**Hand-over after the visit to the cab and frame plant**

The customer moves welded frames between stations by hoist and wants that work automated. They need a floor-standing six-axis industrial robot arm, supplied with a pneumatic clamping tool. With their sister plants and our other enquiries, plan for 1,000 a year.

**What it must do**
- Carry 150 kg, tool included, at 2.8 m from the vertical axis to the wrist centre. The load's centre may lie 250 mm ahead of the tool flange and 150 mm off its axis.
- Serve stations all round it.
- Turn at 80°/s or more on the first three axes, 100°/s on the next two and 170°/s on the last.
- Run three shifts for ten years, at 5 to 45 °C, in weld spatter and oil mist.

**The clamping tool**
- It grips a flange up to 25 mm thick, which has two 10.5 mm holes 80 mm apart to locate it.
- It clamps with at least 800 N on 6 bar shop air.
- It keeps its grip if power or air fails.

**What it must fit**
- The floor plates are already cast in: eight M24 anchors on a radius of 403 mm, in four pairs at the corners, 15° apart within a pair.
- Customers' own tools use the flange of ISO 9409-1-125-6-M10.
- The control cabinet exists. It drives 260 V servo motors with resolvers and gives 24 V.
- The plant's lifting gear allows 2.4 t for robot and tool together.

**Safety and service**
- The robot must meet ISO 10218-1. It stands in a fenced cell.
- With the drives off, a fitter must be able to free each axis by itself, at the robot.

**Money**
Works cost should stay under €38,000 without the cabinet. They compare us with two other bids, so this matters.

---

**What 150 kg at 2.8 m asks**

Held straight ahead, the load alone puts 150 × 9.81 × (2.8 + 0.45) = 4.8 kN m on the foot, before the arm's own weight. I split the reach into 240 mm from the vertical axis to the shoulder, a lower arm of 1,050 and an upper arm of 1,520, whose tube lies 225 above the elbow.

At the wrist, the load's centre lies up to √(450² + 150²) = 474 mm from axes 4 and 5. That is 700 N m on each. Axis 6 sees 150 × 9.81 × 0.15 = 220 N m.

**Where the elbow's drive goes**

A motor and reducer at the elbow would be simple, but they weigh about 61 kg. At full stretch that adds 61 × 9.81 × 1.05 = 630 N m to axis 2. I put axis 3's drive at the shoulder instead. A crank and a parallel rod, both levers 380 long, carry its motion to the upper arm.

The price is a linkage that flattens. Axes 2 and 3 must stay within 65° of each other, and polyurethane buffers meet the rod just beyond. The reach survives: with the lower arm 80° forward and the upper arm 15° down, it is 240 + 1,034 + 1,526 = 2,800 mm.

**Holding the arm up without big motors**

Weight asks about 7.0 kN m of axis 2. Even to take 5.1 of it, a counterweight 0.8 m behind the shoulder would need 5,100 / (9.81 × 0.8) = 650 kg, which breaks the 2.4 t limit. Two spring balancers do it instead. Their lower pivots stand 240 from the shoulder axis, 7° forward of upright, so the stroke is nearly equal for both directions, 217 mm at most.

Each has two nested springs, about 36 N/mm together, compressed by 183 to 400 mm. They pull roughly 7 to 14 kN. With the arm low in front, the pair gives 2 × 14 × 0.24 = 6.7 kN m. The drive is left with 1.9 kN m at the worst angle. The outer spring works near 650 MPa, so both must be shot-peened, which the model doesn't call for yet.

Axis 3 does get a counterweight, since the crank already points backward and only has to be longer to carry it. It leaves 1.3 of 4.0 kN m. It is cast steel.

**Shoulder drives**

A 5 kW motor gives 15.9 N m. Through an 81:1 cycloidal reducer alone that is 15.9 × 81 × 0.9 = 1.2 kN m, which is too little. Spur gears of 24, 70 and 60 teeth add 2.5:1. The result is 2.9 kN m rated and 3,000 / 202.5 rpm = 89°/s. The reducers bear 7.7 kN m in starting and stopping.

Axes 2 and 3 share motor, reducer and gears, and their gear cases are mirror images. Each wheel slides onto its reducer's keyed shaft and a screw holds it, so no press force passes through the reducer.

**Turning all the way round**

Axis 1 uses the same motor, gears of 22 and 114 teeth and a hollow 35.6:1 reducer: 2.6 kN m and 97°/s. Its main bearings carry the robot. I estimate 18 kN m of tilting at rated torque and 26 in an emergency stop, against 20 and 39 allowed.

A fixed stop would cost part of the circle. The stop is therefore a 49 mm pin that hangs in a bracket on the frame's left cheek and swings aside. The base's lug takes it just past 180° either way.

**Axis 4, where cost decides**

A sixth bought reducer, hollow for the cables, would be the easy answer. The cost aim rules it out, because three spur stages can be made beside the other gears. They give 120:1, so a 2.5 kW motor delivers 8 × 120 × 0.9, or about 865 N m.

The last mesh sets the play, and carries 2,590 / 0.1155 = 22 kN at peak. Its pinion shaft runs in two eccentric cups with 0.2 mm of throw, turned together from outside the closed cover. The big wheel is hobbed from tempered 42CrMo4 and nitrided, which needs no quench. The other gears are case-hardened 16MnCr5.

**A wrist that still passes cables**

Axis 5's motor lies inside the arm. A bevel gearbox, three spur gears and a 41:1 reducer follow. With the reducer last, the gears bear only 80 N m, and their play shrinks by 41. Axis 6 has a 1.3 kW motor and a 126:1 reducer in the tilting body.

**Iron for the structure**

At 1,000 a year, cored sand castings give hollow arms with bosses and ribs in one piece. Weldments would need long seams and stress relief on every arm. The loaded castings are ductile iron, the axis 2, 3 and 4 gear cases cast iron, the two wrist covers aluminium. The process asks for draft, even walls, and chills or risers at heavy bosses.

The extender in front of the arm tube is 192 by 168, with a hand hole. At the hole's rear end, the load and a wrist of about 100 kg put some 2.3 kN m on it at rest. Even with half its section modulus of 288,000 mm³ lost to hole and flats, that is 16 MPa.

Plates and flat covers are laser cut; shafts, pins and most balancer parts are turned.

**Cables and air**

The harness rises through axis 1, up inside the lower arm and through the tube. Along axis 1, 530 mm of it take 180°, or 340° a metre. In axis 4, 1,180 mm take 300°, or 254° a metre. The thickest cable should bear 418, which its maker has yet to confirm. Axis 6's two leads lie in flat spirals round axis 5, which winds them instead of twisting them.

The brake-release board sits behind the base's connector plate. Six guarded buttons each free one brake, and work only when the cabinet has switched the drives off.

**The clamp**

Two 32 mm cylinders press a guided jaw onto a fixed one: 2 × 804 mm² × 0.6 MPa = 965 N. The jaw opens 40. The two 10 mm locating pins stand 11.3 proud, so work up to 28.7 thick passes over them. A valve that stays where it is without power, and check valves, keep the grip.

**Building and servicing it**

Base, reducer, neck and frame go up first. Crank and lower arm are lowered in together, and the shoulder reducers enter from outside. Upper arm and wrist are built on benches. The balancers are closed under a press and slid onto their pivots once the upper arm, rod and counterweight are on; the wrist follows. For service, two M10 screws in a balancer's cap take its springs' force, and a screw through the left pivot locks the lower arm.

**Check against the brief**

- Load and reach: met by calculation for a load centred as asked, but 2.80 m is reached only about 0.8 m above the floor, with no margin. Missed for the full 150 kg in our own clamp, as told below. Axis 3 needs at most 2.0 of 2.9 kN m, counting 0.7 for a load ahead of the wrist. The load takes 700 N m of axis 4's 865 and axis 5's 900, and 220 of axis 6's 340. Axis 1's tilting of 18 kN m is an estimate close to the 20 allowed, and is to be tested.
- All round: met, 180° either way.
- Speeds: met, at 97, 89, 89, 120, 120 and 190°/s, where 80, 80, 80, 100, 100 and 170 are asked.
- Mass: met, 2,135 kg with the tool, estimated, of 2,400 allowed.
- Floor plates: met, with eight 25 mm holes on a radius of 403 mm, in pairs 15° apart. Flange: met, with six M10 on a 125 mm circle.
- Cabinet: met for 260 V and 24 V. The resolvers' angles reach it over RS-485. Whether it can read them so must be asked, and that link is to be tested.
- Clamp: thickness met, at 28.7 mm, the 10.5 mm holes met, by 10 mm pins 80 apart, and grip without power met by the valve, but missed for heavy work with the tool turned over, as told below. The 965 N is before friction in cylinders and guides, so the force at the jaws is to be tested, like the holding time without air.
- Freeing each axis: met by the six buttons, as long as the cabinet feeds them with the drives off. A freed arm can fall, as weight leaves up to 1.9 kN m on axis 2 and 2.0 on axis 3, so a warning to sling it first must go beside the buttons; the model has none.
- Ten years on three shifts: not shown. The life of bearings, reducers, gears and springs is to be worked out, then tested.
- Spatter and oil mist, 5 to 45 °C, ISO 10218-1: to be tested.
- Volume: the processes suit 1,000 a year; capacity is to be proved.
- Cost: not costed; a priced parts list must be set against the €38,000 before release. The spur train of axis 4, the shared shoulder drives and the sand castings serve it.

Weak spots that remain:
- The 65° rule takes away part of the working range. The customer has yet to tell us the stations' heights, which decide whether the rest is enough.
- No axis is measured on its output side, so repeatability rests on the gears' play and is to be tested.
- Changing axis 5's motor means taking the wrist off.

To change before release (the model has none of these changes yet: its clamp is still the long one, and its jaw has no spring-applied lock):
- With our clamp the work hangs 840 mm from axis 5. The 118 kg left after the 32 kg tool would alone ask 970 N m, above axis 4's rated 865 and axis 5's 900, so our clamp's guides must move up beside its cylinders, and its column shrink, until tool and work together ask less than 865 N m.
- With the tool turned over, 118 kg push with 1,160 N on a jaw that 965 N hold, and the work could fall. The jaw needs a spring-applied lock that holds this load through an emergency stop, at any thickness of work, with or without air. How much overhang the jaws hold is also to be tested.
- The balancers' springs must be shot-peened, and the warning to sling the arm must go beside the brake buttons.

design.py (build123d, millimetres) builds the pieces and their assembly, and ends with product, the parts list, where each made piece names the folder of its shop programs. Its other words: bodies: what moves as one, the first standing still; joins: how the copies of a body hold; joints: a tree, each at 0 in the pose drawn; stops: copies that meet at the end of a range; loops: pins that close a linkage; couples: gears, screws, belts and cables; followers: pushed along until they touch; springs: their two ends; order: each copy with the way it comes from, and how far; show: about six seconds of the product at work; stands: false if it is held, hung or bolted down; mounted: what a wall, door or bench holds; pushed: stays until it is moved on; yearly: how many are made in a year; spec: the ratings, loads, sizes and flows of such a product; drives: what moves each axis; tools: tool points with their payload; harnesses: wires and cables with their ends, holds and runs, cut to length. Part 1 of 6:

FILE: design.py
"""Six-axis parallel-rod robot, 2.8 m reach, 150 kg, with a pneumatic clamping tool. It faces -y; its left is +x."""
import math
from bisect import bisect
from collections import namedtuple
from functools import cache
from itertools import accumulate

from build123d import *


# ---------------------------------------------------------------- kinds of size
LEFT, RIGHT, BACK, FRONT, UP, DOWN = (Vector(v) for v in ((1, 0, 0), (-1, 0, 0), (0, 1, 0), (0, -1, 0), (0, 0, 1), (0, 0, -1)))
SIDES = (LEFT, RIGHT)
ORIGIN = Vector(0, 0, 0)
# Machined features. at: the middle of the mouth; way: out of the metal.
Flat = namedtuple("Flat", "at way size", defaults=[(3000, 3000)])  # a milled plane
Bore = namedtuple("Bore", "at way d depth rough lead", defaults=[0, 0])  # rough: the hole that is there before; lead: chamfer of a seat
Spigot = namedtuple("Spigot", "at way d depth rough")
Slot = namedtuple("Slot", "at way length width radius depth")  # a pocket with round corners
Holes = namedtuple("Holes", "points way d depth kind sink fine", defaults=["drill", None, None])  # sink: (d, height) cleared above the mouth; fine: a fine pitch
Gland = namedtuple("Gland", "at way bore cord face", defaults=[False])  # the groove for an O-ring of that size: round a spigot, or in a face
Turned = namedtuple("Turned", "outer inner edge grooves", defaults=[(), 0.5, ()])  # (diameter, z) along the axis; edge: chamfer; grooves: (root, from, to)
Gear = namedtuple("Gear", "module teeth start end thin pressure", defaults=[0.04, 20])  # thin: what a tooth lacks for backlash, in modules
Bearing = namedtuple("Bearing", "name bore outside width grams side cup", defaults=[0, None])  # side: how far the inner ring stands proud; cup: the width of a taper bearing's outer ring
Diamond = namedtuple("Diamond", "d fit over shank head")  # fit: the class of its ground shank; over: how much that is drawn over d; shank, head: their lengths
Motor = namedtuple("Motor", "name frame length corners pilot circle screw shaft reach centre box grams")  # centre: the thread in the shaft's end
Clamp = namedtuple("Clamp", "at along way reach bore stud", defaults=[8])  # way: from its seat to its ring
PITCH = {3: 0.5, 4: 0.7, 5: 0.8, 6: 1, 8: 1.25, 10: 1.5, 12: 1.75, 16: 2, 20: 2.5, 24: 3}
CLEAR = {3: 3.4, 4: 4.5, 5: 5.5, 6: 6.6, 8: 9, 10: 11, 12: 13.5, 16: 17.5, 20: 22}
HEAD = {3: (5.5, 2.5), 4: (7, 3), 5: (8.5, 4), 6: (10, 5), 8: (13, 6), 10: (16, 8), 12: (18, 10), 16: (24, 14), 20: (30, 17)}  # ISO 4762: head, key
KEY = {16: (5, 5, 2), 24: (8, 7, 3), 28: (8, 7, 3), 35: (10, 8, 3), 48: (14, 9, 3.5)}  # DIN 6885 by shaft: width, height, proud
END_WASHER = {6: (22, 2), 10: (34, 3), 12: (44, 4)}  # ISO 7094: outside, thickness
DRAFT, STOCK, PRESS, FORCE, SLIP, TOOLING, FINE = 1.5, 3, 0.04, 0.06, 0.05, 6.6, 1.5
TOOLING_SINK = (17, 10)  # it puts the head of a fixture's screw under the face to be milled
SNUG = 0.01  # a radial bearing is pressed on one ring only; the other has this sliding fit, so that it keeps its clearance
GLAND_DEPTH, GLAND_WIDTH = 3 / 4, 4 / 3  # in cords: an O-ring is squeezed 25% and fills 79% of its groove
GASKET, GASKET_GAP = 1, 0.8  # squeezed 20%


def across(way):
    """The two axes that lie across a direction."""
    return (BACK, UP) if abs(way.X) > 0.5 else (LEFT, UP) if abs(way.Y) > 0.5 else (LEFT, BACK)


def facing(at, way):
    return Plane(at, x_dir=across(way)[0], z_dir=way)


def polar(radius, angle):
    return radius * math.cos(math.radians(angle)), radius * math.sin(math.radians(angle))


def spots(at, way, pairs):
    u, v = across(way)
    return [Vector(at) + u * a + v * b for a, b in pairs]


def ring(at, way, circle, count, start=0):
    return spots(at, way, [polar(circle / 2, start + k * 360 / count) for k in range(count)])


def around(centre, radius, angles):
    return [(centre[0] + polar(radius, a)[0], centre[1] + polar(radius, a)[1]) for a in angles]


def corner(a, b, opposite):
    """The angle between sides a and b of a triangle."""
    return math.degrees(math.acos((a * a + b * b - opposite * opposite) / (2 * a * b)))


def steps(start, *lands):
    """A stepped outline from z = start: each land is (diameter, the z where it ends)."""
    starts = [start, *(z for _, z in lands)]
    return [p for (d, z), z0 in zip(lands, starts) for p in ((d, z0), (d, z))]


def centres(a, b):
    return a.module * (a.teeth + b.teeth) / 2


def pitch(holes):
    return holes.fine or PITCH[holes.d]


def gland(d, z, cord):
    """For an O-ring round a spigot of diameter d."""
    return Gland(UP * z, UP, d - 2 * GLAND_DEPTH * cord, cord)


def grooves(*glands):
    return [(g.bore, g.at.Z - GLAND_WIDTH * g.cord / 2, g.at.Z + GLAND_WIDTH * g.cord / 2) for g in glands]


def plug_holes(points, way, depth):
    return Holes(points, way, 16, depth, "tap", fine=FINE)


def gauge_hole(at, way):
    """One of a pair across a joint. A gauge with two pins enters both only at the axis' zero"""
    return Holes([Vector(at) + way * 2], way, 6, 8, "dowel")


def tooling_holes(face, pairs):
    """For the fixture's screws: from a right face through both sides."""
    points = spots(face, RIGHT, pairs)
    return [Holes(points, RIGHT, TOOLING, -2 * face.X), Holes(points, RIGHT, *TOOLING_SINK, "point")]


def clamp_seat(clamp, depth=14, sink=8):
    return Holes([Vector(clamp.at) - clamp.way * clamp.reach], clamp.way, clamp.stud, depth, "tap", (2 * clamp.stud, sink) if sink else None)


# ---------------------------------------------------------------- axes and pose
SHOULDER = Vector(0, -240, 800)
LOWER_ARM, ELBOW_RISE, UPPER_ARM, FLANGE_REACH = 1050, 225, 1520, 200
CRANK_ARM = 380
POSE_2, POSE_3, POSE_5 = -6, -4, 94
END_3, END_5, OVERRUN = -28, 120, 0.4  # axis 3's lower end and axis 5's two; their buffers are met this far past them
LOWER = Pos(SHOULDER) * Rot(POSE_2, 0, 0)
CRANK = Pos(SHOULDER) * Rot(POSE_3, 0, 0)
ELBOW = (LOWER * Pos(0, 0, LOWER_ARM)).position
UPPER = Pos(ELBOW) * Rot(POSE_3, 0, 0)
ROD_FOOT, ROD_HEAD = ((link * Pos(0, CRANK_ARM, 0)).position for link in (CRANK, UPPER))
ROD = Pos(ROD_FOOT) * Rot(POSE_2, 0, 0)
TUBE = UPPER * Pos(0, 0, ELBOW_RISE)
WRIST = TUBE * Pos(0, -UPPER_ARM, 0)
TILT = WRIST * Rot(POSE_5 - 90, 0, 0)
TOOL = TILT * Pos(0, 0, -FLANGE_REACH)
ANCHOR_RADIUS, ANCHOR_LEAN = 240, 7  # the balancers' lower pivot, from the shoulder axis
ANCHOR = SHOULDER + Vector(0, *polar(ANCHOR_RADIUS, 90 + ANCHOR_LEAN))
BALANCER_X, BALANCER_SPAN = 258, (ELBOW - ANCHOR).length
BALANCER_AXIS = (ELBOW - ANCHOR).normalized()
BALANCERS = [Plane(ELBOW + side * BALANCER_X, x_dir=side, z_dir=BALANCER_AXIS).location for side in SIDES]

# ---------------------------------------------------------------- bought units
LARGE = Motor("AC servo motor 5 kW 15.9 Nm 3000 rpm 260 V with 24 V brake, resolver and shaft seal", 130, 200, 165, 110, 145, 8, 28, 58, 10, 28, 17000)
MEDIUM = Motor("AC servo motor 2.5 kW 8 Nm 3000 rpm 260 V with 24 V brake, resolver and shaft seal", 100, 250, 130, 95, 115, 6, 16, 52, 6, 24, 8700)
SMALL = Motor("AC servo motor 1.3 kW 3.2 Nm 4000 rpm 260 V with 24 V brake, resolver and shaft seal", 80, 170, 106, 70, 90, 6, 16, 35, 6, 6, 3900)
PILOT_HEIGHT, MOTOR_AMPS, BRAKE_AMPS = 4.5, (12.5, 12.5, 12.5, 6.3, 6.3, 3.3), (0.75, 0.75, 0.75, 0.5, 0.5, 0.4)
SHAFT_SHOULDER, CENTRE_DEPTH = 5, 20
HUB_BEARING = Bearing("ball bearing 61840-2RS", 200, 250, 24, 2700)
ELBOW_BEARING = Bearing("taper roller bearing 32012 X with sealing ring", 60, 95, 23, 600)
ROD_BEARING = Bearing("spherical roller bearing 22208 E/C3 with two sealing rings", 40, 80, 23, 530)
EYE_BEARING = Bearing("needle roller bearing NA4909-2RS", 45, 68, 23, 280, 0.5)
IDLER_BEARING = Bearing("needle roller bearing RNA6905 with inner ring IR25x30x32", 25, 42, 32, 170, 1)
FRONT_BEARING = Bearing("taper roller bearing 32930", 150, 210, 38, 3900, cup=30)
REAR_BEARING = Bearing("taper roller bearing 32924", 120, 165, 29, 1800, cup=23)
FIRST_BEARING = Bearing("ball bearing 6204", 20, 47, 14, 110)
SECOND_BEARING = Bearing("cylindrical roller bearing NJ205", 25, 52, 15, 140)
NJ_TRACK, NJ_INNER_RIB, NJ_OUTER_RIBS, NJ_RIB_WIDTH = 31.5, 34.7, 43.8, 3  # its inner ring has one rib, and slides out of the rollers
TILT_IDLER_BEARING = Bearing("double-row ball bearing 3204", 20, 47, 20.6, 160)
TRUNNION_BEARING = Bearing("ball bearing 61916-2RS/C3", 80, 110, 16, 380)
KM8, KM11, KM14 = (40, 1.5, 58, 9), (55, 2, 75, 11), (70, 2, 92, 12)  # DIN 981 lock nuts: thread, pitch, outside, width
CRANK_BUFFER, ROD_BUFFER, TILT_BUFFER = (100, 75, 16), (46, 44, 10), (50, 25, 10)  # diameter, height, stud
STOP_DOWEL, STOP_DOWEL_SEAT = (20, 40), 19.97  # the seat is reamed under size for a press fit
SHEAR_ROOM = 0.03  # dowels that share a load are all round, and the holes that they slide into are reamed so much over size
# Frame, roll case, roll cover and tool flange are each located by one round fit and a diamond pin, which only sets their angle
DIAMOND_PIN, SMALL_DIAMOND_PIN, DIAMOND_FLANK = Diamond(10, "m6", 0.01, 16, 12), Diamond(6, "p6", 0.02, 8, 8), 30

# ---------------------------------------------------------------- harness clamps, each in its link's frame
BASE_CLAMP = Clamp((-110, 200, 70), LEFT, DOWN, 79, 30)
DECK_CLAMP = Clamp((48, 18, 680), UP, RIGHT, 30, 30)  # below it, 530 of the harness lie along axis 1 and take its twist
RISER_CLAMP = Clamp((48, -86, 730), Vector(0, *polar(1, 230)), RIGHT, 30, 21)
DROP_CLAMP, CROSS_CLAMP = Clamp((140.35, -40, 620), Vector(0, *polar(1, 60)), LEFT, 56, 12), Clamp((-60, -105, 487), LEFT, UP, 100, 12)  # they lead axis 3's cables clear of the bracket's edge and under the crank
CHEEK_CLAMPS = [Clamp((192, 120, 620), LEFT, BACK, 34.7, 17), Clamp((-192, 120, 540), LEFT, BACK, 34.7, 12)]
ARM_CLAMPS = [Clamp((28, -20, z), UP, RIGHT, 66, 21) for z in (270, 800)]
HOUSING_CLAMP = Clamp((62, 140, 45), BACK, DOWN, 68.4, 21)
CASE_CLAMP = Clamp((-210, 203, -138), BACK, DOWN, 40, 11)
REAR_CLAMP = CASE_CLAMP._replace(at=(-50, 370, -70), along=LEFT, way=BACK)
COVER_CLAMP = Clamp((0, 368, 0), BACK, DOWN, 56, 18)
TUBE_CLAMP = Clamp((0, -812, 0), BACK, DOWN, 83.7, 18)  # in the extender, behind the hand hole
WRIST_CLAMPS = [Clamp((75, 325, z), BACK, RIGHT, 14, bore, 5) for z, bore in ((8, 5), (-8, 4))]  # axis 6's power and resolver lead
# Under the cable cover each of the two lies in a flat spiral round axis 5, from a clamp on the fork to one on the trunnion; the axis winds it from 60 to 45 in radius, and doesn't twist it.
SPIRAL_WRAPS = (720, 630)
CHEEK_SPIRAL_CLAMPS = [clamp._replace(at=at, along=Vector(0, *polar(1, 12)), way=LEFT, reach=7) for clamp, at in zip(WRIST_CLAMPS, ((110, 62, -60), (110, 95, -42)))]
TRUNNION_CLAMPS = [clamp._replace(at=(106 + reach, *polar(32, -90 - wrap)), along=Vector(0, *polar(1, -25 - wrap)), way=LEFT, reach=reach) for clamp, wrap, reach in zip(WRIST_CLAMPS, SPIRAL_WRAPS, (7, 14))]
HOSE_CLAMPS = [Clamp(at, along, RIGHT, 14, 13, 5) for at, along in (((-104, -1015, 0), BACK), ((-181, 0, 0), Vector(0, *polar(1, 150))), ((-55.35, 12, -330), Vector(0, *polar(1, 50))))]

# ---------------------------------------------------------------- base and axis 1
BASE_TOP, BASE_ROOF, BASE_WALL, BASE_RADIUS = 190, 148, 40, 395
BASE_FLOOR, BOX_SILL, BOTTOM_OPENING, BOTTOM_COVER_D, BOTTOM_SEAT, BOTTOM_SCREWS = 28, 18, 594, 656, 11, (630, 16, 0)
FOOT_HEIGHT, FOOT_REACH, FOOT_WIDTH = 100, 455, 210
FLOOR_BOLTS = spots((0, 0, FOOT_HEIGHT), UP, [polar(403, foot + off) for foot in range(45, 360, 90) for off in (-7.5, 7.5)])
BOX_FACE, BOX_WIDTH, BOX_HEIGHT, BOX_WALL, BOX_HOLES = 450, 350, 152, 22, [(425, 56), (425, 116)]
STOP_AT, STOP_LUG_TOP, STOP_PIN_D = Vector(365, -45, 395), 262, 49
STOP_POCKET, STOP_SILL, STOP_AXLE_SEAT = (26, 45), 356, 46  # the pocket's half sizes in x and y, its lower edge, the seat of the pin's bolt
PANEL_THICK, PANEL_SIZE, PANEL_MIDDLE = 3.04, (340, 146), 76
PANEL_SCREWS = [(y, z) for y in (-162, 162) for z in (16, 76, 136)] + [(y, z) for y in (-80, 0, 80) for z in (10, 141)]
POWER_AT, SIGNAL_AT, AIR_AT, BATTERY_AT = (75, 104), (105, 46), (135, 46), (43, 50)  # y, z on the connector plate
POWER_CUTOUT, POWER_SCREWS = (112, 36), [(POWER_AT[0] + y, POWER_AT[1] + z) for y in (-65, 65) for z in (-16, 16)]  # bulkhead housing of size 24B
SIGNAL_SCREWS = around(SIGNAL_AT, 17, range(45, 360, 90))
BOARD_THICK, BOARD_LENGTH, BOARD_Y, STANDOFF = 1.6, 140, -75, 12
MEASURING_BOARD, BRAKE_BOARD = (53, 62), (107, 40)  # z of the middle, width
BUTTONS = [(-50 + 20 * k, 0) for k in range(6)]  # on the brake board
BUTTON_GUARD, BUTTON_GUARD_SCREWS, FINGER_HOLE = (146, 28, 6.35), [(-65, 0), (65, 0)], 16.5
PLUNGER, PLUNGER_HOLE = (8, 17.5), 12  # diameter, height: it stands 5.5 proud of the plate and ends 1.7 under the guard's face, where a gloved finger reaches it and a boot doesn't
BATTERY_SCREWS, BATTERY_SIZE, BATTERY_EAR = [(-38, 0), (38, 0)], (62, 56, 42), 3
EARTH_AT = Vector(225, -80, BASE_ROOF + 2)
NECK_SEAT, NECK_FLOOR, NECK_TOP, NECK_D, DECK = 285, 312, 350, 500, 387
CASE_1_BOLTS, CARRIER_1_BOLTS, WHEEL_1_BOLTS, GUARD_BOLTS = (410, 24, 7.5), (324, 12, 11), (137, 6), (134, 4, 0)  # circle, count, first angle
REDUCER_1_CASE = Turned(steps(152, (372 - 3 * SLIP, BASE_TOP), (450, 250)), steps(152, (320.1, 185), (344.1, 225), (320.1, 250)), 1)
REDUCER_1_CARRIER = Turned(steps(152, (320, 185.05), (344, 224.95), (320, 251), (360 - SLIP, NECK_SEAT)), steps(152, (118, 199), (150.1, NECK_SEAT)), 1)
CARRIER_1_GLAND = Gland(UP * NECK_SEAT, UP, 345, 4, True)  # outside the bolts
REDUCER_1_INPUT = Turned(steps(199.1, (150 - SLIP, 322)), steps(199.1, (124, 322)))
WHEEL_1, PINION_1, REDUCTION_1 = Gear(2.5, 114, 318, 346), Gear(2.5, 22, 317, 348), 35.61
MOTOR_1_AT = Vector(*polar(centres(WHEEL_1, PINION_1), 56), DECK)
FRAME_BOLTS = [polar(228, a) for a in (*range(85, 146, 10), *range(245, 296, 10), 35)]  # the last holds down the left cheek's heel, beside motor 1
FRAME_DOWELS, FRAME_DOWEL_SEAT = [polar(228, a) for a in (215, 325)], 9.97  # the neck's through holes are reamed under size for a press fit
STOP_SCREWS = [(STOP_AT.Y + y, z) for y in (-104, 104) for z in (418, 456)]  # in both cheeks: they also take the fork-lift pockets
STOP_DOWELS = [(STOP_AT.Y + y, 437) for y in (-66, 66)]
DECK_BUFFER, DECK_PLUG = Vector(-47, 152, DECK), Vector(-115, 125, DECK)

# ---------------------------------------------------------------- shoulder: sizes along x, from the middle plane
LEG_IN, LEG_OUT, CHEEK_IN, CHEEK_OUT = 85, 135, 170, 215
DRUM_RADIUS, DOME_END, SUMP_OUT, SUMP_WALL, MOTOR_SEAT, CASE_SCREW_SEAT = 192, 388, 318, 28, 328, 285
CASE_RIM = CHEEK_OUT + GASKET_GAP
FRAME_FRONT, FRAME_SILL, FRAME_POST, CHIN_WIDTH = -355, 490, 655, 310
CASE_2_BOLTS, CARRIER_2_BOLTS, CARRIER_2_SEAT = (304, 16, 11.25), (160, 12, 15), 242
CASE_2_GLAND, CARRIER_2_GLANDS = gland(284, 205, 4), [Gland(UP * LEG_OUT, DOWN, bore, 4, True) for bore in (126, 182)]  # the carrier's bolts stand between its two
REDUCER_2_CASE = Turned(steps(145, (284 - SLIP, CHEEK_OUT), (325 - SLIP, 245), (280, 255)), steps(145, (245.1, 180), (264.1, 215), (245.1, 255)), 1, grooves(CASE_2_GLAND))
REDUCER_2_CARRIER = Turned(steps(129, (120 - SLIP, LEG_OUT), (245, 180.05), (264, 214.95), (245, 260)), steps(200, (42.1, 230), (52.1, 246), (42.1, 260)), 1)
WHEEL_2, IDLER_2, PINION_2, REDUCTION_2 = Gear(3, 60, 270, 300), Gear(3, 70, 2, 30), Gear(3, 24, 269, 301), 81
SHAFT_2, SHAFT_2_END, SHAFT_2_SCREW = 35, WHEEL_2.end - 1, (12, 40)  # the wheel slides onto the reducer's keyed shaft; a screw in the shaft's end holds it against the shoulder
MOTOR_DROP, IDLER_2_SEAT, IDLER_2_BOSS, DOME_PAD_ANGLE = -43, 300, 344, 152
IDLER_2_AT = polar(centres(WHEEL_2, IDLER_2), MOTOR_DROP)
MOTOR_2_AT = polar(centres(WHEEL_2, IDLER_2) + centres(IDLER_2, PINION_2), MOTOR_DROP)
SUMP = [(-72, -280, 40), (*MOTOR_2_AT, 90), (*IDLER_2_AT, 143), (30, 0, 150)]  # y, z, radius
DOME_PLUG_SEATS = spots(LEFT * (DOME_END - 28), LEFT, around((0, 0), 130, (120, 240)))
DRUM_SCREWS, DRUM_TOOLING = (around((0, 0), 179, angles) for angles in (range(20, 221, 40), range(40, 201, 80)))
SUMP_SCREWS, CASE_DOWEL = [(-100, -182), (-90, -298), (150, -305), (246, -305), (282, -125), (226, -34)], (256, -70)
HUB_RADIUS, HUB_BEARING_AT, LEVER_IN, LEVER_OUT, PIN_SEAT = 150, 107, 23, 71, 68
# Lower arm: height, front, rear, half width
ARM_ROWS = [(-30, -120, 90, 116), (60, -158, 92, 115), (150, -170, 90, 113), (350, -166, 80, 110), (550, -158, 70, 109), (750, -146, 60, 113), (900, -130, 58, 124), (980, -100, 58, 127), (1060, -55, 50, 127)]
ARM_WALL, FORK_IN, FORK_OUT, FORK_RADIUS = 20, 97, 135, 76
HATCH_AT, HATCH_BORE = Vector(0, -162, 545), 100
ARM_PAD, ARM_SEAM = 116, 1.5  # half width over the pads at its foot; height of the parting seam
FORK_PAD, FORK_PAD_HOLES = [(-139, 803, 7), (-110, 790, 7), (-105, 905, 7), (-128, 905, 7)], [Vector(25, -145, 812), Vector(25, -141, 850)]  # the flat pad under the fork: y, z, radius
ARM_BUFFERS = [Vector(0, 74, 430), Vector(0, 58, 703)]  # they meet the parallel rod at its eyes when axes 2 and 3 are 66 degrees apart
HEEL = Rot(OVERRUN - END_3, 0, 0) * Pos(DECK_BUFFER + UP * CRANK_BUFFER[1] - SHOULDER)  # under the crank: its sole lands flat on the deck's buffer
HEEL_SOLE, HEEL_WEB = 20, (76, 40, 110)  # the web: length, width, height
WEIGHT_SEAT, WEIGHT_WIDTH, WEIGHT_EYE = 600, 450, (830, -24, 120)  # the eye: y, z, diameter
WEIGHT = [(628, -30, 30), (690, -98, 35), (948, -108, 60), (945, 104, 60), (860, 86, 48), (628, 8, 30)]  # y, z, radius: it passes over the stop lug, and clears rod and balancers until the rod buffers are crushed
WEIGHT_RELIEF = (822, -160, 90)  # y, z, diameter: a groove across its underside clears the stop lug while the deck's buffer is crushed
WEIGHT_BOLTS, TAIL_SEAT, TAIL_MIDDLE = [(x, z) for x in (-105, 45, 105) for z in (-28, 10)], 569, -8
ROD_WIDTH, ROD_EYE = 40, 56

# ---------------------------------------------------------------- balancers: z from the upper pivot
BALANCER_D, BALANCER_TOP, BALANCER_END, END_WALL = 212, -42, -718, 24
EYE_THICK, EYE_RADIUS, ROD_EYE_FOOT = 19.05, 46, 50
PISTON_ROD_END = -BALANCER_SPAN + ROD_EYE_FOOT + 8
PISTON_ROD, PISTON = 672, 22
SPRING_SEAT = BALANCER_END + END_WALL
SPRING_FITTED, SPRING_FREE = PISTON_ROD_END + PISTON_ROD - PISTON - SPRING_SEAT, 775
OUTER_SPRING, INNER_SPRING = (188, 20, 13), (140, 14, 19)  # outside, wire, active coils; wound to opposite hands, the outer guides the inner
END_BUFFER, STOP_TUBE_LENGTH = (100, 58.5, 80), 292  # outside, bore, length: it meets the end wall 1 to 2 degrees past either end of axis 2
EYE_AT, WASHER = BALANCER_X - EYE_BEARING.width / 2, 6.35
EYE_NUT_AT, PIVOT_END = EYE_AT + EYE_BEARING.width + WASHER, 287

# ---------------------------------------------------------------- upper arm: y from the elbow, x and z from the tube's axis
EAR_IN, EAR_OUT, EAR_RADIUS = 44, 90, 72
HOUSING_FRONT, HOUSING_REAR, COLLAR_D, TUBE_D = -215, 190, 256, 195
FRONT_BEARING_AT, REAR_BEARING_AT, TUBE_SEAL_AT = -187, 167, -211
TUBE_FRONT, EXTENDER, WRIST_FLANGE_D = -755, 345, 232
EXTENDER_FRONT = TUBE_FRONT - EXTENDER
CASE_4_FLOOR, CASE_4_RIM, COVER_4_OUT, CASE_4_WALL = 214, 306, 330, 17
# The last mesh has little play, so its teeth must run true. With no gear grinder, the wheel is hobbed from tempered steel and nitrided, which needs no quench, and the case-hardened
# pinion's journals are ground true to its teeth. The flanks bear 700 MPa at rated torque and 1,200 at the peak, the roots 410
WHEEL_4, PINION_4C = Gear(3, 77, 221.5, 275.5, 0.008, 25), Gear(3, 19, 221, 276, 0.008, 25)
WHEEL_4B, PINION_4B = Gear(2, 103, 278, 302, 0.02), Gear(2, 17, 277, 303, 0.02)
WHEEL_4A, PINION_4A = Gear(1.5, 108, 219, 243), Gear(1.5, 22, 218, 243)
SECOND_RADIUS, FIRST_RADIUS, MOTOR_4_RADIUS, MOTOR_4_ANGLE = centres(WHEEL_4, PINION_4C), 204, 220, 187
FIRST_ANGLE = MOTOR_4_ANGLE - corner(MOTOR_4_RADIUS, FIRST_RADIUS, centres(WHEEL_4A, PINION_4A))
SECOND_ANGLE = FIRST_ANGLE - corner(FIRST_RADIUS, SECOND_RADIUS, centres(WHEEL_4B, PINION_4B))
MOTOR_4_AT, FIRST_AT, SECOND_AT = polar(MOTOR_4_RADIUS, MOTOR_4_ANGLE), polar(FIRST_RADIUS, FIRST_ANGLE), polar(SECOND_RADIUS, SECOND_ANGLE)
CASE_4 = [(0, 0, 142), (*SECOND_AT, 127), (*FIRST_AT, 106), (*MOTOR_4_AT, 74)]
COVER_4_SCREWS = [p for (x, z, r), angles in zip(CASE_4, ((-100, -55, -10, 35), (55, 100), (135, 175), (215, 255))) for p in around((x, z), r - 9, angles)]
COVER_4_DOWELS = around((0, 0), CASE_4[0][2] - 9, [-32]) + around(FIRST_AT, CASE_4[2][2] - 9, [155])
CASE_4_BOLTS, EXTENDER_BOLTS, WRIST_BOLTS = (195, 8, 22.5), (135, 12), (212, 12, 15)
CASE_4_DOWELS, ROLL_DOWEL, ROLL_DOWEL_SEAT = (190, 2, 45), (10, 32), 9.97  # a hardened dowel and a diamond pin, pressed into the housing, locate the roll case
# Twelve M10 hold the roll wheel on the tube with 3,300 N m of friction; its three dowels alone would bear the peak, with 18 kN each
WHEEL_4_HOLES, WHEEL_4_SEAT = ring(ORIGIN, UP, 98, 15), 260
WHEEL_4_DOWELS, WHEEL_4_BOLTS = WHEEL_4_HOLES[::5], [p for k, p in enumerate(WHEEL_4_HOLES) if k % 5]
COVER_4_PLUGS, OILWAYS = [(-30, 185), (-20, -110)], (186, 4, 0)  # filler and drain
PRELOAD_SHIM, WHEEL_4_PILOT = (132, 1), (80, 8)  # diameter, length; the shim comes 2 thick, and is drawn peeled to the middle of its range
# The second shaft's bearings sit in two eccentric cups, which a square spindle through the shaft turns as one. With the cover on, a tommy bar in the rear cup's stud
# sets the last mesh to 0.03 of play at its tightest (0.07 at its widest), and the stud's nut clamps that cup to the cover. Turning them only opens the mesh before
CUP_D, CUP_FLOOR, CUP_THROW, CUP_SPINDLE, CUP_STUD = 66, 7, 0.2, 8, 20
FRONT_CUP_MOUTH, CUP_NUT_SEAT, CUP_NUT = CASE_4_FLOOR + 4, COVER_4_OUT + 10, (30, 10)  # ISO 4035: flats, height
CUP_ANGLE = math.degrees(math.atan2(SECOND_AT[1] - FIRST_AT[1], SECOND_AT[0] - FIRST_AT[0]))
CUP_AT = around(SECOND_AT, CUP_THROW, [CUP_ANGLE])[0]
RING_LAND, RING_AT, RING_THICK, DOG_THICK, DOG_TIP, DOG_ANGLE = 146, -144.5, 12.7, 19.05, 99, 21  # axis 4's stop: a dowel in the tube takes a loose ring's dog round to one in the housing
ROLL_STOP_Y, ROLL_STOP_DEPTH, HOUSING_STOP_TIP = RING_AT + RING_THICK + STOP_DOWEL[0] / 2 + 0.5, 24, 91
TUBE_SIDE = 90
TOOL_SOCKET = Vector(-TUBE_SIDE, -600, 0)
HAND_HOLE_Y, HAND_HOLE, PLUG_COVER = -890, (52, 190, 14), (66, 220, 8)  # over the harness's last clamp and its plugs: width, length, corner
PLUG_COVER_SCREWS = [(a, b) for a in (-25, 25) for b in (-102, 102)]
TUBE_FLAT, MANIFOLD_Y, MANIFOLD_SIZE, MANIFOLD_PORT = 95, -570, (70, 130, 85), -20
MANIFOLD_SCREWS, GUARD_Y, GUARD_LENGTH, GUARD_SCREWS = [(16, -50), (-16, 50)], -368, 266, [(0, -100), (0, 100)]

# ---------------------------------------------------------------- wrist: from its centre
WRIST_REAR, THROAT, GAP = UPPER_ARM + EXTENDER_FRONT, 172, 83
GEAR_RIM, GEAR_COVER_OUT, GEAR_WALL, CABLE_RIM, CABLE_COVER_OUT, CABLE_CROWN, CABLE_WALL = 142, 168, 11, 112, 124, 133, 14
# Axis 5: bevel gearbox, three spur gears and, last, a cycloidal reducer, so that the gears bear 80 N m at most and their play is cut to 0.4 minutes
WHEEL_5, IDLER_5, PINION_5, REDUCTION_5 = *(Gear(2.5, teeth, 140, 152) for teeth in (68, 50, 20)), 41
IDLER_5_Y = centres(WHEEL_5, IDLER_5)
PINION_5_Y = IDLER_5_Y + centres(IDLER_5, PINION_5)
GEARBOX_Y, GEARBOX_D, GEARBOX_SEAT, MOTOR_5_Y, IDLER_5_SEAT, GEARBOX_BOLTS = 262, 140, 93, 310, 134, (156, 4, 45)
TRUNNION_BEARING_AT, TILT_SIDE, TRUNNION_BOLTS, IDLER_5_FOOT, IDLER_SHIM = 87, 81, (64, 8, 22.5), 18, (28, 20.1, 1)  # the shim: DIN 988
CARRIER_5_FACE, CASE_5_SEAT, CASE_5_FLANGE, HUB_5, SHAFT_5, CASE_5_BOLTS = 76, 106, 124, 128, 24, (182, 16, 11.25)
CARRIER_5_BOLTS = [polar(52, side + angle) for side in (0, 180) for angle in range(-44, 45, 22)]  # in two groups, where the tilt body is thick
CASE_5_GLAND, CARRIER_5_GLAND = gland(160, 97, 3), Gland(UP * CARRIER_5_FACE, DOWN, 121, 2, True)
REDUCER_5_CASE = Turned(steps(84, (160 - SLIP, CASE_5_SEAT), (200, CASE_5_FLANGE), (160, 136)), steps(84, (134.1, 102), (148.1, 122), (134.1, 136)), 1, grooves(CASE_5_GLAND))
REDUCER_5_CARRIER = Turned(steps(CARRIER_5_FACE - 4, (40 - SLIP, CARRIER_5_FACE), (134, 102.05), (148, 121.95), (134, 138)), steps(CARRIER_5_FACE - 4, (SHAFT_5, 90), (30.1, 108), (38.1, 120), (30.1, 126), (46, 138)), 1)
NOSE_D, NOSE_STRIKE = 159, 135  # the tilt body's nose, and how far from axis 5 its flank meets a buffer
# Two slanted bosses in the fork's throat hold the buffers square to that flank
TILT_SEATS = [Plane(Rot(0, turn, 0) * Rot(END_5 + OVERRUN, 0, 0) * Pos(0, -NOSE_STRIKE, -NOSE_D / 2 - TILT_BUFFER[1])) for turn in (0, 180)]
GEAR_CHEEK, CABLE_CHEEK = [(0, 0, 113), (GEARBOX_Y, 0, 104)], [(0, 0, 94), (185, 0, 57)]
GEAR_COVER_SCREWS = around((0, 0), 107.5, range(90, 271, 45)) + around((GEARBOX_Y, 0), 98.5, range(-90, 91, 45)) + around((GEARBOX_Y / 2, 0), 103, (90, 270))
CABLE_COVER_SCREWS = around((0, 0), 87, (85, 150, 210, 275)) + around((185, 0), 50, (-65, 65))
WRIST_PLUG, WIRE_WINDOW = Vector(-GEAR_COVER_OUT, 310, 0), Vector(103, 202, 0)
TILT_D, TILT_TOP, TILT_NOSE, MOTOR_6_SEAT, CARRIER_6_FACE, REDUCTION_6 = 132, 92, -122, -92, -172, 126
CASE_6_BOLTS, CARRIER_6_BOLTS, CARRIER_6_DOWEL, CAP_BOLTS = (145, 12, 15), (56, 8), Vector(44, 0, CARRIER_6_FACE), (122, 4, 45)
REDUCER_6_CASE = Turned(steps(-160, (126, -150), (NOSE_D, TILT_NOSE), (118 - SLIP, MOTOR_6_SEAT)),
                        steps(-160, (104.1, -146), (112.1, -126), (104.1, -108), (30, -97), (SMALL.pilot, MOTOR_6_SEAT)))
TOOL_BOLTS, TOOL_DOWEL = (125, 6, 30), (62.5, 0)  # ISO 9409-1-125-6-M10

# ---------------------------------------------------------------- tool: from the middle of the flange's face
TOOL_PLATE, COLUMN, COLUMN_Y, COLUMN_END, WINDOW = (170, 180, 19.05), (70, 50, 4, 8), 5, -440, (32, 62, -205)
PLATE, GUSSET, BAR_Z, ANVIL_Z = 12.7, 6.35, -75, -640
RAM_Y, RAMS, GUIDES = 131, (45, 135), (-5, 112)
CYLINDER_STROKE, BEAM_Z, BEAM, STROKE = 80, -282, 19.05, 40  # the jaw meets the anvil at half the cylinders' stroke
CYLINDER_LENGTH, RAM_OUT, RAM_THREAD = 94 + CYLINDER_STROKE, 26, (10, 1.25, 22)  # ISO 15552, bore 32
JAW_Z, BEAM_UNDER = ANVIL_Z + BEAM + STROKE, BEAM_Z - BEAM
VALVE_AT, VALVE_SIZE, VALVE_SCREWS = Vector(-10, -20, -585), (100, 130, 50), [(-38, -35), (38, 50)]
JAW_SCREWS = [(x, VALVE_AT.Y + BEAM / 2) for x in range(-110, 31, 35)]
JAW_PINS, JAW_PIN, JAW_PIN_SEAT = [(x, RAM_Y) for x in (-28, 52)], (10, 24), 9.97  # pressed into the fixed jaw, they enter two holes of the work, so that it doesn't hang by friction
VALVE_INLET, CHECK_VALVE = Holes([Vector(-38, VALVE_SIZE[1] / 2, 28)], BACK, 12, 11, fine=FINE), 30


# ================================================================ ways of modelling
BELOW, ABOVE = (Align.CENTER, Align.CENTER, Align.MAX), (Align.CENTER, Align.CENTER, Align.MIN)


def grown(circles, by):
    return [(a, b, r + by) for a, b, r in circles]


def oblong(a0, a1, b0, b1, r):
    return [(a0 + r, b0 + r, r), (a1 - r, b0 + r, r), (a1 - r, b1 - r, r), (a0 + r, b1 - r, r)]


def hull(circles):
    """The outline that a belt takes round circles (a, b, radius), listed anticlockwise."""
    pairs = list(zip(circles, circles[1:] + circles[:1]))
    normals = [math.degrees(math.atan2(q[1] - p[1], q[0] - p[0]) - math.acos((p[2] - q[2]) / math.dist(p[:2], q[:2]))) for p, q in pairs]
    with BuildSketch() as sketch:
        with BuildLine():
            for k, (p, q) in enumerate(pairs):
                wrap = (normals[k] - normals[k - 1]) % 360
                ThreePointArc(*around(p, p[2], (normals[k] - wrap, normals[k] - wrap / 2, normals[k])))
                Line(*around(p, p[2], [normals[k]]), *around(q, q[2], [normals[k]]))
        make_face()
    return sketch.sketch


def slab(circles, way, height, edge=0, start=0, both=False, draft=DRAFT):
    """A drafted body on a hull that lies start along way; its far edge is rounded."""
    u, v = across(way)
    outline = (Plane(way * start, x_dir=u, z_dir=u.cross(v)) * hull(circles)).face()
    with BuildPart() as body:
        extrude(outline if outline.normal_at().dot(way) > 0 else -outline, height, taper=draft)
        if edge:
            fillet(body.faces().sort_by(Axis(ORIGIN, way))[-1].edges(), edge)
        if both:
            mirror(about=facing(way * start, way))
    return body.part


def spun(points, at=ORIGIN, way=UP):
    """A body of revolution through (diameter, distance along way), with a corner radius as a third size."""
    with BuildPart() as body:
        with BuildSketch(Plane.XZ) as half:
            Polygon(*[(p[0] / 2, p[1]) for p in points], align=None)
            for d, z, radius in (p for p in points if len(p) == 3):
                fillet(half.vertices().sort_by_distance((d / 2, z, 0))[0], radius)
        revolve(axis=Axis.Z)
    return facing(at, way) * body.part


def peg(at, way, d, height, edge=0):
    """A round boss or core with draft."""
    top = (d - 2 * height * math.tan(math.radians(DRAFT)), height)
    return spun([(0, 0), (d, 0), (*top, edge) if edge else top, (0, height)], at, way)


def lying(line):
    """A pattern round z that is parted at x = 0: its end faces have draft."""
    low, high = line[0][1] - 2.8, line[-1][1] + 2.8
    return spun([(0, low), (line[0][0], low), *line[1:-1], (line[-1][0], high), (0, high)]) & slab(oblong(-150, 150, low + 0.1, high - 0.1, 10), LEFT, 150, both=True)


def chamfered(line, edge, inside=False):
    """A stepped outline with its outer corners broken."""
    sign, out = -1 if inside else 1, []
    for k, (d, z) in enumerate(line):
        before = line[k - 1] if k else (d - sign * 100, z)
        after = line[k + 1] if k + 1 < len(line) else (d - sign * 100, z)
        if before[1] == z and after[0] == d and sign * (d - before[0]) > 2 * edge:
            out += [(d - sign * 2 * edge, z), (d, z + edge)]
        elif after[1] == z and before[0] == d and sign * (d - after[0]) > 2 * edge:
            out += [(d, z - edge), (d - sign * 2 * edge, z)]
        else:
            out.append((d, z))
    return out


def outlines(shape):
    """Outside and bore of a turned piece, with their chamfers."""
    return chamfered(shape.outer, shape.edge), chamfered(shape.inner, shape.edge, inside=True)


def turned(shape):
    outer, inner = outlines(shape)
    if not inner:
        inner = [(0, outer[0][1]), (0, outer[-1][1])]
    elif inner[0][1] > outer[0][1]:
        inner = [(0, outer[0][1]), (0, inner[0][1]), shape.inner[0], *inner[2:]]
    body = spun(outer + inner[::-1])
    for root, start, end in shape.grooves:
        body -= spun([(root, start), (root + 8, start), (root + 8, end), (root, end)])
    return body


def drilled_depth(holes):
    return holes.depth + (3 * pitch(holes) if holes.kind == "tap" else 2 if holes.kind == "ream" else 0)


def cutters(cut):
    """The metal that a machined feature takes away."""
    if isinstance(cut, Flat):
        return [facing(cut.at, cut.way) * Pos(-cut.size[0] / 2, -cut.size[1] / 2) * Solid.make_box(*cut.size, 30)]
    if isinstance(cut, Spigot):
        return [spun([(cut.d - 2, 0), (cut.d, -1), (cut.d, -cut.depth), (cut.rough + 2, -cut.depth), (cut.rough + 2, 0)], cut.at, cut.way)]
    if isinstance(cut, Slot):
        return [Solid.extrude((facing(cut.at, cut.way) * hull(oblong(-cut.width / 2, cut.width / 2, -cut.length / 2, cut.length / 2, cut.radius))).face(), cut.way * -cut.depth)]
    if isinstance(cut, Gland):
        outside, depth = cut.bore + 2 * GLAND_WIDTH * cut.cord, GLAND_DEPTH * cut.cord
        return [spun([(cut.bore, 0), (cut.bore, -depth), (outside, -depth), (outside, 0)], cut.at, cut.way)]
    if isinstance(cut, Bore):
        mouth = [(cut.d, -cut.lead), (cut.d + 2 * cut.lead, 0)] if cut.lead else [(cut.d, 0)]
        return [spun([(0, -cut.depth), (cut.d, -cut.depth), *mouth, (0, 0)], cut.at, cut.way)]
    pilot = round(cut.d - pitch(cut) + 0.001, 1) if cut.kind == "tap" else cut.d - 0.3 if cut.kind == "ream" else None
    floor = [(0, -drilled_depth(cut)), (pilot, -drilled_depth(cut)), (pilot, -cut.depth)] if pilot else [(0, -cut.depth - 0.3 * cut.d * (cut.kind == "point"))]
    mouth = [(cut.sink[0], 0), cut.sink, (0, cut.sink[1])] if cut.sink else [(0, 0)]
    tool = spun([*floor, (cut.d, -cut.depth), (cut.d, 0), *mouth])
    return [facing(p, cut.way) * tool for p in cut.points]


def machine(*cuts):
    """Takes machined features out of the piece that is being built."""
    for cut in cuts:
        add(cutters(cut), mode=Mode.SUBTRACT)


def pour(mould):
    """Adds a casting to the piece that is being built: its outer body less its cores."""
    outer, cores = mould
    add(outer)
    for core in cores:
        add(core, mode=Mode.SUBTRACT)


def mirrored(cuts):
    flip = lambda p: Vector(-Vector(p).X, Vector(p).Y, Vector(p).Z)
    return [c._replace(way=flip(c.way), **({"points": [flip(p) for p in c.points]} if isinstance(c, Holes) else {"at": flip(c.at)})) for c in cuts]


def backlash(gear):
    return round(gear.thin * gear.module, 3)


def add_toothed(shape, gear):
    """Adds a turned blank with involute teeth; the first tooth stands on +x."""
    radius = gear.module * gear.teeth / 2
    base, root, tip = radius * math.cos(math.radians(gear.pressure)), radius - 1.25 * gear.module, tips(gear) / 2
    roll = lambda r: math.tan(math.acos(min(base / r, 1))) - math.acos(min(base / r, 1))
    half = lambda r: math.degrees((math.pi * gear.module / 2 - backlash(gear)) / (2 * radius) + roll(radius) - roll(r))
    low, step, edges = max(base, root), 360 / gear.teeth, []
    for turn in (k * step for k in range(gear.teeth)):
        for sign in (1, -1):
            flank = lambda *radii: [polar(r, turn + sign * half(r)) for r in radii]
            edges += [Edge.make_three_point_arc(*flank(low, (low + tip) / 2, tip)), *([Edge.make_line(*flank(root, low))] if low > root else [])]
        for r, start, end in ((tip, -half(tip), half(tip)), (root, half(root), step - half(root))):
            edges.append(Edge.make_three_point_arc(*[polar(r, turn + a) for a in (start, (start + end) / 2, end)]))
    rim = Face(Wire.combine(edges)[0], [Wire.make_circle(root - 2.2)])
    add(turned(shape._replace(outer=[(2 * root - 2 if d == 2 * tip else d, z) for d, z in shape.outer])))
    extrude(Pos(0, 0, gear.start) * rim, gear.end - gear.start, dir=UP)


def tips(gear):
    return gear.module * (gear.teeth + 2)


def keyway(shaft):
    """Width of a hub's keyway, and how far it reaches from the axis."""
    return KEY[shaft][0], shaft / 2 + KEY[shaft][2] + 0.3


def cut_keyway(shaft):
    width, reach = keyway(shaft)
    Box(reach, width, 2000, align=(Align.MIN, Align.CENTER, Align.CENTER), mode=Mode.SUBTRACT)

def add_key(shaft, start, end):
    """The key that a bought unit brings on its shaft."""
    width, _, proud = KEY[shaft]
    with BuildSketch(Plane.YZ) as key:
        with Locations((0, (start + end) / 2)):
            SlotOverall(end - start, width - 0.02, rotation=90)
    extrude(key.sketch, shaft / 2 + proud)


def section(z, front, rear, half, power=5):
    """A full, rounded outline across z. Its halves lean in from the parting at x = 0."""
    middle, depth, edges = (front + rear) / 2, (rear - front) / 2, []
    lean = math.tan(math.radians(2 * DRAFT)) * half
    turns = [k * math.pi / 400 for k in range(401)]
    rise = [abs(math.sin(t)) ** (2 / power) if 0 < k < 400 else 0 for k, t in enumerate(turns)]
    for wide in (half, -half):
        fine = [Vector(wide * r, middle + (depth - lean * r) * math.copysign(abs(math.cos(t)) ** (2 / power), math.cos(t)), z) for t, r in zip(turns, rise)]
        run = [0, *accumulate((b - a).length for a, b in zip(fine, fine[1:]))]
        marks = [(bisect(run, s := run[-1] * k / 16) - 1, s) for k in range(1, 16)]
        points = [fine[0], *(fine[i] + (fine[i + 1] - fine[i]) * ((s - run[i]) / (run[i + 1] - run[i])) for i, s in marks), fine[-1]]
        ways = [Vector(way * wide, -lean, 0).normalized() * (run[-1] / 16) for way in (1, -1)]
        edges.append(Edge.make_spline(points, ways, parameters=list(range(17)), scale=False))
    return Wire(edges)


def flowing(rows, count=20):
    """A smooth body through rows, lofted at even steps on curves that never overshoot them."""
    rates = [[(v - u) / (b[0] - a[0]) for u, v in zip(a, b)] for a, b in zip(rows, rows[1:])]
    slopes = [rates[0], *([2 * p * q / (p + q) if p * q > 0 else 0 for p, q in zip(a, b)] for a, b in zip(rates, rates[1:])), rates[-1]]
    wires = []
    for i in range(count):
        z = rows[0][0] + i * (rows[-1][0] - rows[0][0]) / (count - 1)
        k = min(bisect([r[0] for r in rows], z), len(rows) - 1) - 1
        h = rows[k + 1][0] - rows[k][0]
        t = (z - rows[k][0]) / h
        wires.append(section(*[(1 + 2 * t) * (1 - t) ** 2 * a + t * (1 - t) ** 2 * h * p + t * t * (3 - 2 * t) * b + t * t * (t - 1) * h * q
                               for a, b, p, q in zip(rows[k], rows[k + 1], slopes[k], slopes[k + 1])]))
    return Solid.make_loft(wires)


def motor_seat(motor, at, way, depth, rough=0):
    """Pilot bore and tapped holes for a flange motor."""
    return [Bore(at, way, motor.pilot, depth, rough, 0.5), Holes(ring(at, way, motor.circle, 4, 45), way, motor.screw, 2 * motor.screw, "tap")]


# ================================================================ castings: each has a mould (outer body, cores) and its machined features
@cache
def base_mould():
    drum = [(*polar(BASE_RADIUS - 150, 22.5 + 45 * k), 150) for k in range(8)]
    foot = oblong(200, FOOT_REACH, -FOOT_WIDTH / 2, FOOT_WIDTH / 2, 50)
    with BuildPart() as outer:
        add(slab(drum, UP, BASE_TOP - 6 + STOCK, 14, -STOCK))
        add(peg((0, 0, BASE_ROOF), UP, 480, BASE_TOP + STOCK - BASE_ROOF))
        pad = slab(foot, UP, FOOT_HEIGHT + 2 + STOCK, 8, -STOCK)
        with PolarLocations(0, 4, 45):
            add(pad)
        add(slab(oblong(250, BOX_FACE + 6, -BOX_WIDTH / 2, BOX_WIDTH / 2, 9), UP, BOX_HEIGHT + STOCK, 3, -STOCK))
        add(slab(oblong(-STOP_AT.X - 36, -STOP_AT.X + 60, -STOP_AT.Y - 28, -STOP_AT.Y + 28, 16), UP, STOP_LUG_TOP + STOCK, 6, -STOCK))
    with BuildPart() as core:  # the bay, closed all round by its floor, its covers and the gaiter
        bay, roof = BOX_WIDTH / 2 - BOX_WALL, BOX_HEIGHT - BOX_WALL
        add(slab(grown(drum, -BASE_WALL), UP, BASE_ROOF - BASE_FLOOR, 10, BASE_FLOOR))
        add(spun([(0, -40), (BOTTOM_OPENING - 2, -40), (BOTTOM_OPENING, -STOCK), (BOTTOM_OPENING - 2, BASE_FLOOR + 2), (0, BASE_FLOOR + 2)]))
        add(slab(oblong(200, BOX_FACE + 60, -bay, bay, 20), UP, roof + STOCK, 4, -STOCK) - Pos(0, 0, BOX_SILL) * Solid.make_box(BOX_FACE + 4, 400, 40, Plane((0, -200, -40)))
            - Solid.make_cylinder(BOTTOM_COVER_D / 2 + 16, BASE_FLOOR))
        add(peg((0, 0, BASE_ROOF - 5), UP, 366, 90))
    pocket = slab(oblong(364, FOOT_REACH - 28, -76, 76, 24), UP, 68, 10, -STOCK)  # under each foot
    recess = slab(oblong(-STOP_AT.X - 9, -STOP_AT.X + 50, -STOP_AT.Y - 60, -STOP_AT.Y - 11, 9), UP, STOP_LUG_TOP - 12 + STOCK, 0, -STOCK)  # in the face of the stop lug
    return outer.part, [core.part, *(place * pocket for place in PolarLocations(0, 4, 45)), recess.split(Plane.XY.offset(BASE_TOP - 6))]


BASE_CUTS = [
    Flat(ORIGIN, DOWN), Bore(ORIGIN, DOWN, BOTTOM_COVER_D + 4, BOTTOM_SEAT, BOTTOM_OPENING - 4), Holes(ring(UP * BOTTOM_SEAT, DOWN, *BOTTOM_SCREWS), DOWN, 6, 10, "tap"),
    clamp_seat(BASE_CLAMP), Holes([EARTH_AT], DOWN, 6, 14, "tap", (44, 3)),
    Flat((0, 0, BASE_TOP), UP, (580, 640)), Bore((0, 0, BASE_TOP), UP, 372, BASE_TOP - BASE_ROOF + 1, 362, 1),
    Holes(ring((0, 0, BASE_TOP), UP, *CASE_1_BOLTS), UP, 12, 25, "tap"), Holes(FLOOR_BOLTS, UP, 25, FOOT_HEIGHT + 2, sink=(46, 3)),
    Flat((BOX_FACE, 0, 0), LEFT), Holes(spots((BOX_FACE, 0, 0), LEFT, PANEL_SCREWS), LEFT, 6, 16, "tap"), gauge_hole((0, -275, BASE_TOP - 6), UP),
    *[Holes(spots(way * BOX_WIDTH / 2, way, BOX_HOLES), way, 8, 14, "tap") for way in (FRONT, BACK)]]


def make_base():
    with BuildPart() as base:
        pour(base_mould())
        machine(*BASE_CUTS)
    return base.part


@cache
def neck_mould():
    top, low = NECK_TOP + STOCK, NECK_SEAT - 5 - STOCK
    core = spun([(0, low - 30), (154, low - 30), (156, NECK_FLOOR + STOCK), (404, NECK_FLOOR + STOCK, 3), (406, top), (0, top)])
    return spun([(0, low), (NECK_D - 4, low, 6), (NECK_D - 0.5, top), (0, top)]), [core]


NECK = Turned(steps(NECK_SEAT - 5, (NECK_D + 4, NECK_TOP)), steps(NECK_SEAT - 5, (360, NECK_SEAT), (162, NECK_FLOOR), (410, NECK_TOP)), 1)  # its rim stays as cast
NECK_DRAIN = plug_holes([Vector(-NECK_D / 2, 0, NECK_FLOOR + 10)], RIGHT, 48)
NECK_CUTS = [
    Holes(ring((0, 0, NECK_FLOOR), UP, *CARRIER_1_BOLTS), UP, CLEAR[16], 29),
    Holes(spots((0, 0, NECK_TOP), UP, FRAME_BOLTS), UP, 16, 34, "tap"), Holes(spots((0, 0, NECK_TOP), UP, FRAME_DOWELS), UP, FRAME_DOWEL_SEAT, 72, "ream"), NECK_DRAIN,
    gauge_hole((0, 1 - NECK_D / 2, 298), FRONT)]


def make_neck():
    with BuildPart() as neck:
        pour(neck_mould())
        add(turned(NECK), mode=Mode.INTERSECT)
        machine(*NECK_CUTS)
    return neck.part


@cache
def frame_mould():
    y, z, wide, low = SHOULDER.Y, SHOULDER.Z, CHEEK_OUT + STOCK, NECK_TOP + 1
    with BuildPart() as outer:
        add(slab(oblong(-270, 270, NECK_TOP - 5.9, DECK + 7, 10), LEFT, 260, both=True, draft=1.02))
        Cylinder(NECK_D / 2, 1000, mode=Mode.INTERSECT)
        add(slab([(FRAME_FRONT + 20, 452, 20), (-165, low + 21, 20), (70, low + 21, 20), (70, 630, 20), (y + IDLER_2_AT[0], z + IDLER_2_AT[1], 152), (y + 30, z, 140), (FRAME_FRONT + 20, 760, 20)], LEFT, wide, both=True))
        add(slab([(y - 70, z + 140, 40), (y + 40, z + 150, 40), (ANCHOR.Y, ANCHOR.Z, 52)], LEFT, wide, both=True))
        for side in SIDES:
            add(peg(SHOULDER, side, 2 * DRUM_RADIUS + 18, wide))
        add(slab(oblong(FRAME_FRONT, -120, low + 2, 480, 20), LEFT, CHIN_WIDTH / 2, 8, both=True))
        add(slab(oblong(y - 125, y - 60, z + 120, z + 215, 12), LEFT, wide, both=True))  # a block on top of each cheek
        add(slab(oblong(FRAME_FRONT - 18, FRAME_FRONT + 30, 540, FRAME_POST - 5, 10), RIGHT, 165, 4))  # a rib on the right post
    with BuildPart() as core:
        add(slab([(-290, 520, 30), (-150, DECK + 32, 30), (270, DECK + 32, 30), (60, 1110, 30), (-290, 1110, 30)], LEFT, CHEEK_IN, 10, both=True))
        add(slab(oblong(-490, -200, FRAME_POST, 1130, 30), LEFT, CHEEK_IN, 10, both=True))
        add(slab(oblong(-480, -200, FRAME_SILL, 800, 60), LEFT, 130, 45, both=True))
        add(slab(oblong(-310, -100, DECK + 1, 600, 20), LEFT, 138, 10, both=True))
        for side in SIDES:
            add(peg(SHOULDER + side * 150, side, 279, 120))
    return outer.part, [core.part]


CHEEK_RIM, STOP_SEAT, STOP_FLANGE = DRUM_RADIUS + 4, CHEEK_OUT + 28, 128


def cheek_cuts(side):
    face = SHOULDER + side * CHEEK_OUT
    return [Flat((face.X, -170, 795), side, (900, 800)), Bore(face, side, 284, CHEEK_OUT - CHEEK_IN + 1, 274, 1),
            Bore(ANCHOR + side * CHEEK_OUT, side, 50, CHEEK_OUT - CHEEK_IN + 1, 0, 1), Holes(ring(face, side, *CASE_2_BOLTS), side, 12, 30, "tap"),
            Holes(spots(face, side, DRUM_SCREWS + SUMP_SCREWS), side, 10, 24, "tap"), Holes(spots(face, side, [CASE_DOWEL]), side, 10, 12, "dowel"),
            Holes(spots(side * CHEEK_OUT, side, STOP_SCREWS), side, 20, 54, "tap"), gauge_hole(face - side * 25 + FRONT * CHEEK_RIM, FRONT)]


RIM_HOLES = [Holes([SHOULDER + side * (CHEEK_OUT - 25) + way * (CHEEK_RIM + 1) for side in SIDES], way, 8, 14, "tap") for way in (Vector(0, *polar(1, a)) for a in (156, 164, 172))]  # for a position switch
BLOCK_HOLES = Holes([SHOULDER + (side.X * (CHEEK_OUT - 22), -121, 190) for side in SIDES], FRONT, 12, 20, "tap")
BRACKET_SCREWS = [(108, -62), (108, -22)]
FRAME_TOOLING = tooling_holes(SHOULDER + RIGHT * CHEEK_OUT, DRUM_TOOLING)  # under the gaskets
FRAME_CUTS = [
    Flat((0, 0, NECK_TOP), DOWN), Bore((0, 0, NECK_TOP), DOWN, 122, 3), Bore((MOTOR_1_AT.X, MOTOR_1_AT.Y, NECK_TOP), DOWN, LARGE.pilot + 4, 3),
    Holes(spots((0, 0, NECK_TOP), DOWN, FRAME_DOWELS), DOWN, 10, 13, "dowel"),
    Bore((0, 0, DECK + 10), UP, 290, 10), Bore(MOTOR_1_AT + UP * 10, UP, 166, 10), Bore(DECK_BUFFER + UP * 10, UP, CRANK_BUFFER[0] + 2, 10),
    Bore((0, 0, DECK), UP, 118, 35, 0, 1), *motor_seat(LARGE, MOTOR_1_AT, UP, 35),
    Holes(spots((0, 0, DECK), UP, FRAME_BOLTS), UP, CLEAR[16], 39, sink=(28, 12)), Holes(ring((0, 0, DECK), UP, *GUARD_BOLTS), UP, 6, 14, "tap"),
    Holes(spots((0, 0, DECK), UP, BRACKET_SCREWS), UP, 8, 18, "tap"), Holes([DECK_BUFFER], UP, CRANK_BUFFER[2], 21, "tap"), plug_holes([DECK_PLUG], UP, 42)._replace(sink=(28, 10)),
    *cheek_cuts(LEFT), Holes(spots(LEFT * CHEEK_OUT, LEFT, STOP_DOWELS), LEFT, STOP_DOWEL_SEAT, 22, "dowel"), *cheek_cuts(RIGHT),
    *[clamp_seat(c, sink=0) for c in (*CHEEK_CLAMPS, CROSS_CLAMP)], *RIM_HOLES, BLOCK_HOLES]


def make_frame():
    with BuildPart() as frame:
        pour(frame_mould())
        machine(*FRAME_TOOLING, *FRAME_CUTS)
    return frame.part


def wing(x0, x1, wall):
    """The wedge that shields a shoulder motor."""
    front, rear = (oblong(-104 + 3 * wall, 126 - wall, -314 + 2 * wall, -194 - wall, radius - wall) for radius in (34, 20))
    base, top = [front[0], *rear[1:3], front[3]], oblong(86 + wall, 122 - wall, -310 + 2 * wall, -198 - wall, 16 - wall)
    return Solid.make_loft([(Plane.YZ.offset(x) * hull(outline)).face().outer_wire() for x, outline in ((x0, base), (x1, top))])


@cache
def gear_case_left_mould():
    rim = CHEEK_OUT - STOCK
    with BuildPart() as outer:
        add(spun([(0, rim), (2 * DRUM_RADIUS + 8, rim), (2 * DRUM_RADIUS + 6, rim + 18), (2 * DRUM_RADIUS - 1, rim + 21), (2 * DRUM_RADIUS - 6, 305, 90), (290, DOME_END - 16, 60), (190, DOME_END), (0, DOME_END)], way=LEFT))
        add(slab(SUMP, LEFT, SUMP_OUT - rim, 10, rim))
        add(peg((300, *MOTOR_2_AT), LEFT, 168, MOTOR_SEAT + STOCK - 300))
        add(wing(306, 384, 0))
        add(slab([(*at, 14) for at in around((0, 0), DRUM_RADIUS - 6, (DOME_PAD_ANGLE - 6, DOME_PAD_ANGLE + 6))], LEFT, 70, 4, rim))  # a pad on the dome's front
        add(peg((IDLER_2_BOSS - 28, *IDLER_2_AT), LEFT, 50, 28, 5))
    with BuildPart() as core:
        add(spun([(0, rim), (319, rim), (312, 330, 40), (250, DOME_END - 22, 40), (0, DOME_END - 18)], way=LEFT))
        add(slab(grown(SUMP, -SUMP_WALL), LEFT, 304 - rim, 3, rim))
        add(wing(300, 366, 12))
        add(peg((322, *IDLER_2_AT), RIGHT, 50, 322 - IDLER_2_SEAT + STOCK), mode=Mode.SUBTRACT)
        for seat in DOME_PLUG_SEATS:
            add(peg(seat + LEFT * 12, RIGHT, 32, 28, 3), mode=Mode.SUBTRACT)
    return outer.part, [core.part]


def gear_case_right_mould():
    outer, cores = gear_case_left_mould()
    return outer.mirror(Plane.YZ), [core.mirror(Plane.YZ) for core in cores]


# The idler's boss, the front pad and the plugs' bosses are thicker than the walls that feed them, and are chilled.
GEAR_CASE_CHILLS = [(IDLER_2_BOSS, *IDLER_2_AT), (CHEEK_OUT + 33, *polar(DRUM_RADIUS + 6, DOME_PAD_ANGLE)), *(tuple(seat + LEFT * 16) for seat in DOME_PLUG_SEATS)]
GEAR_CASE_PLUGS = [(205, -70), (148, -262)]  # filler and drain
DOME_PLUGS, IDLER_2_FOOT = plug_holes(DOME_PLUG_SEATS, LEFT, 26)._replace(sink=(22, 22)), 22
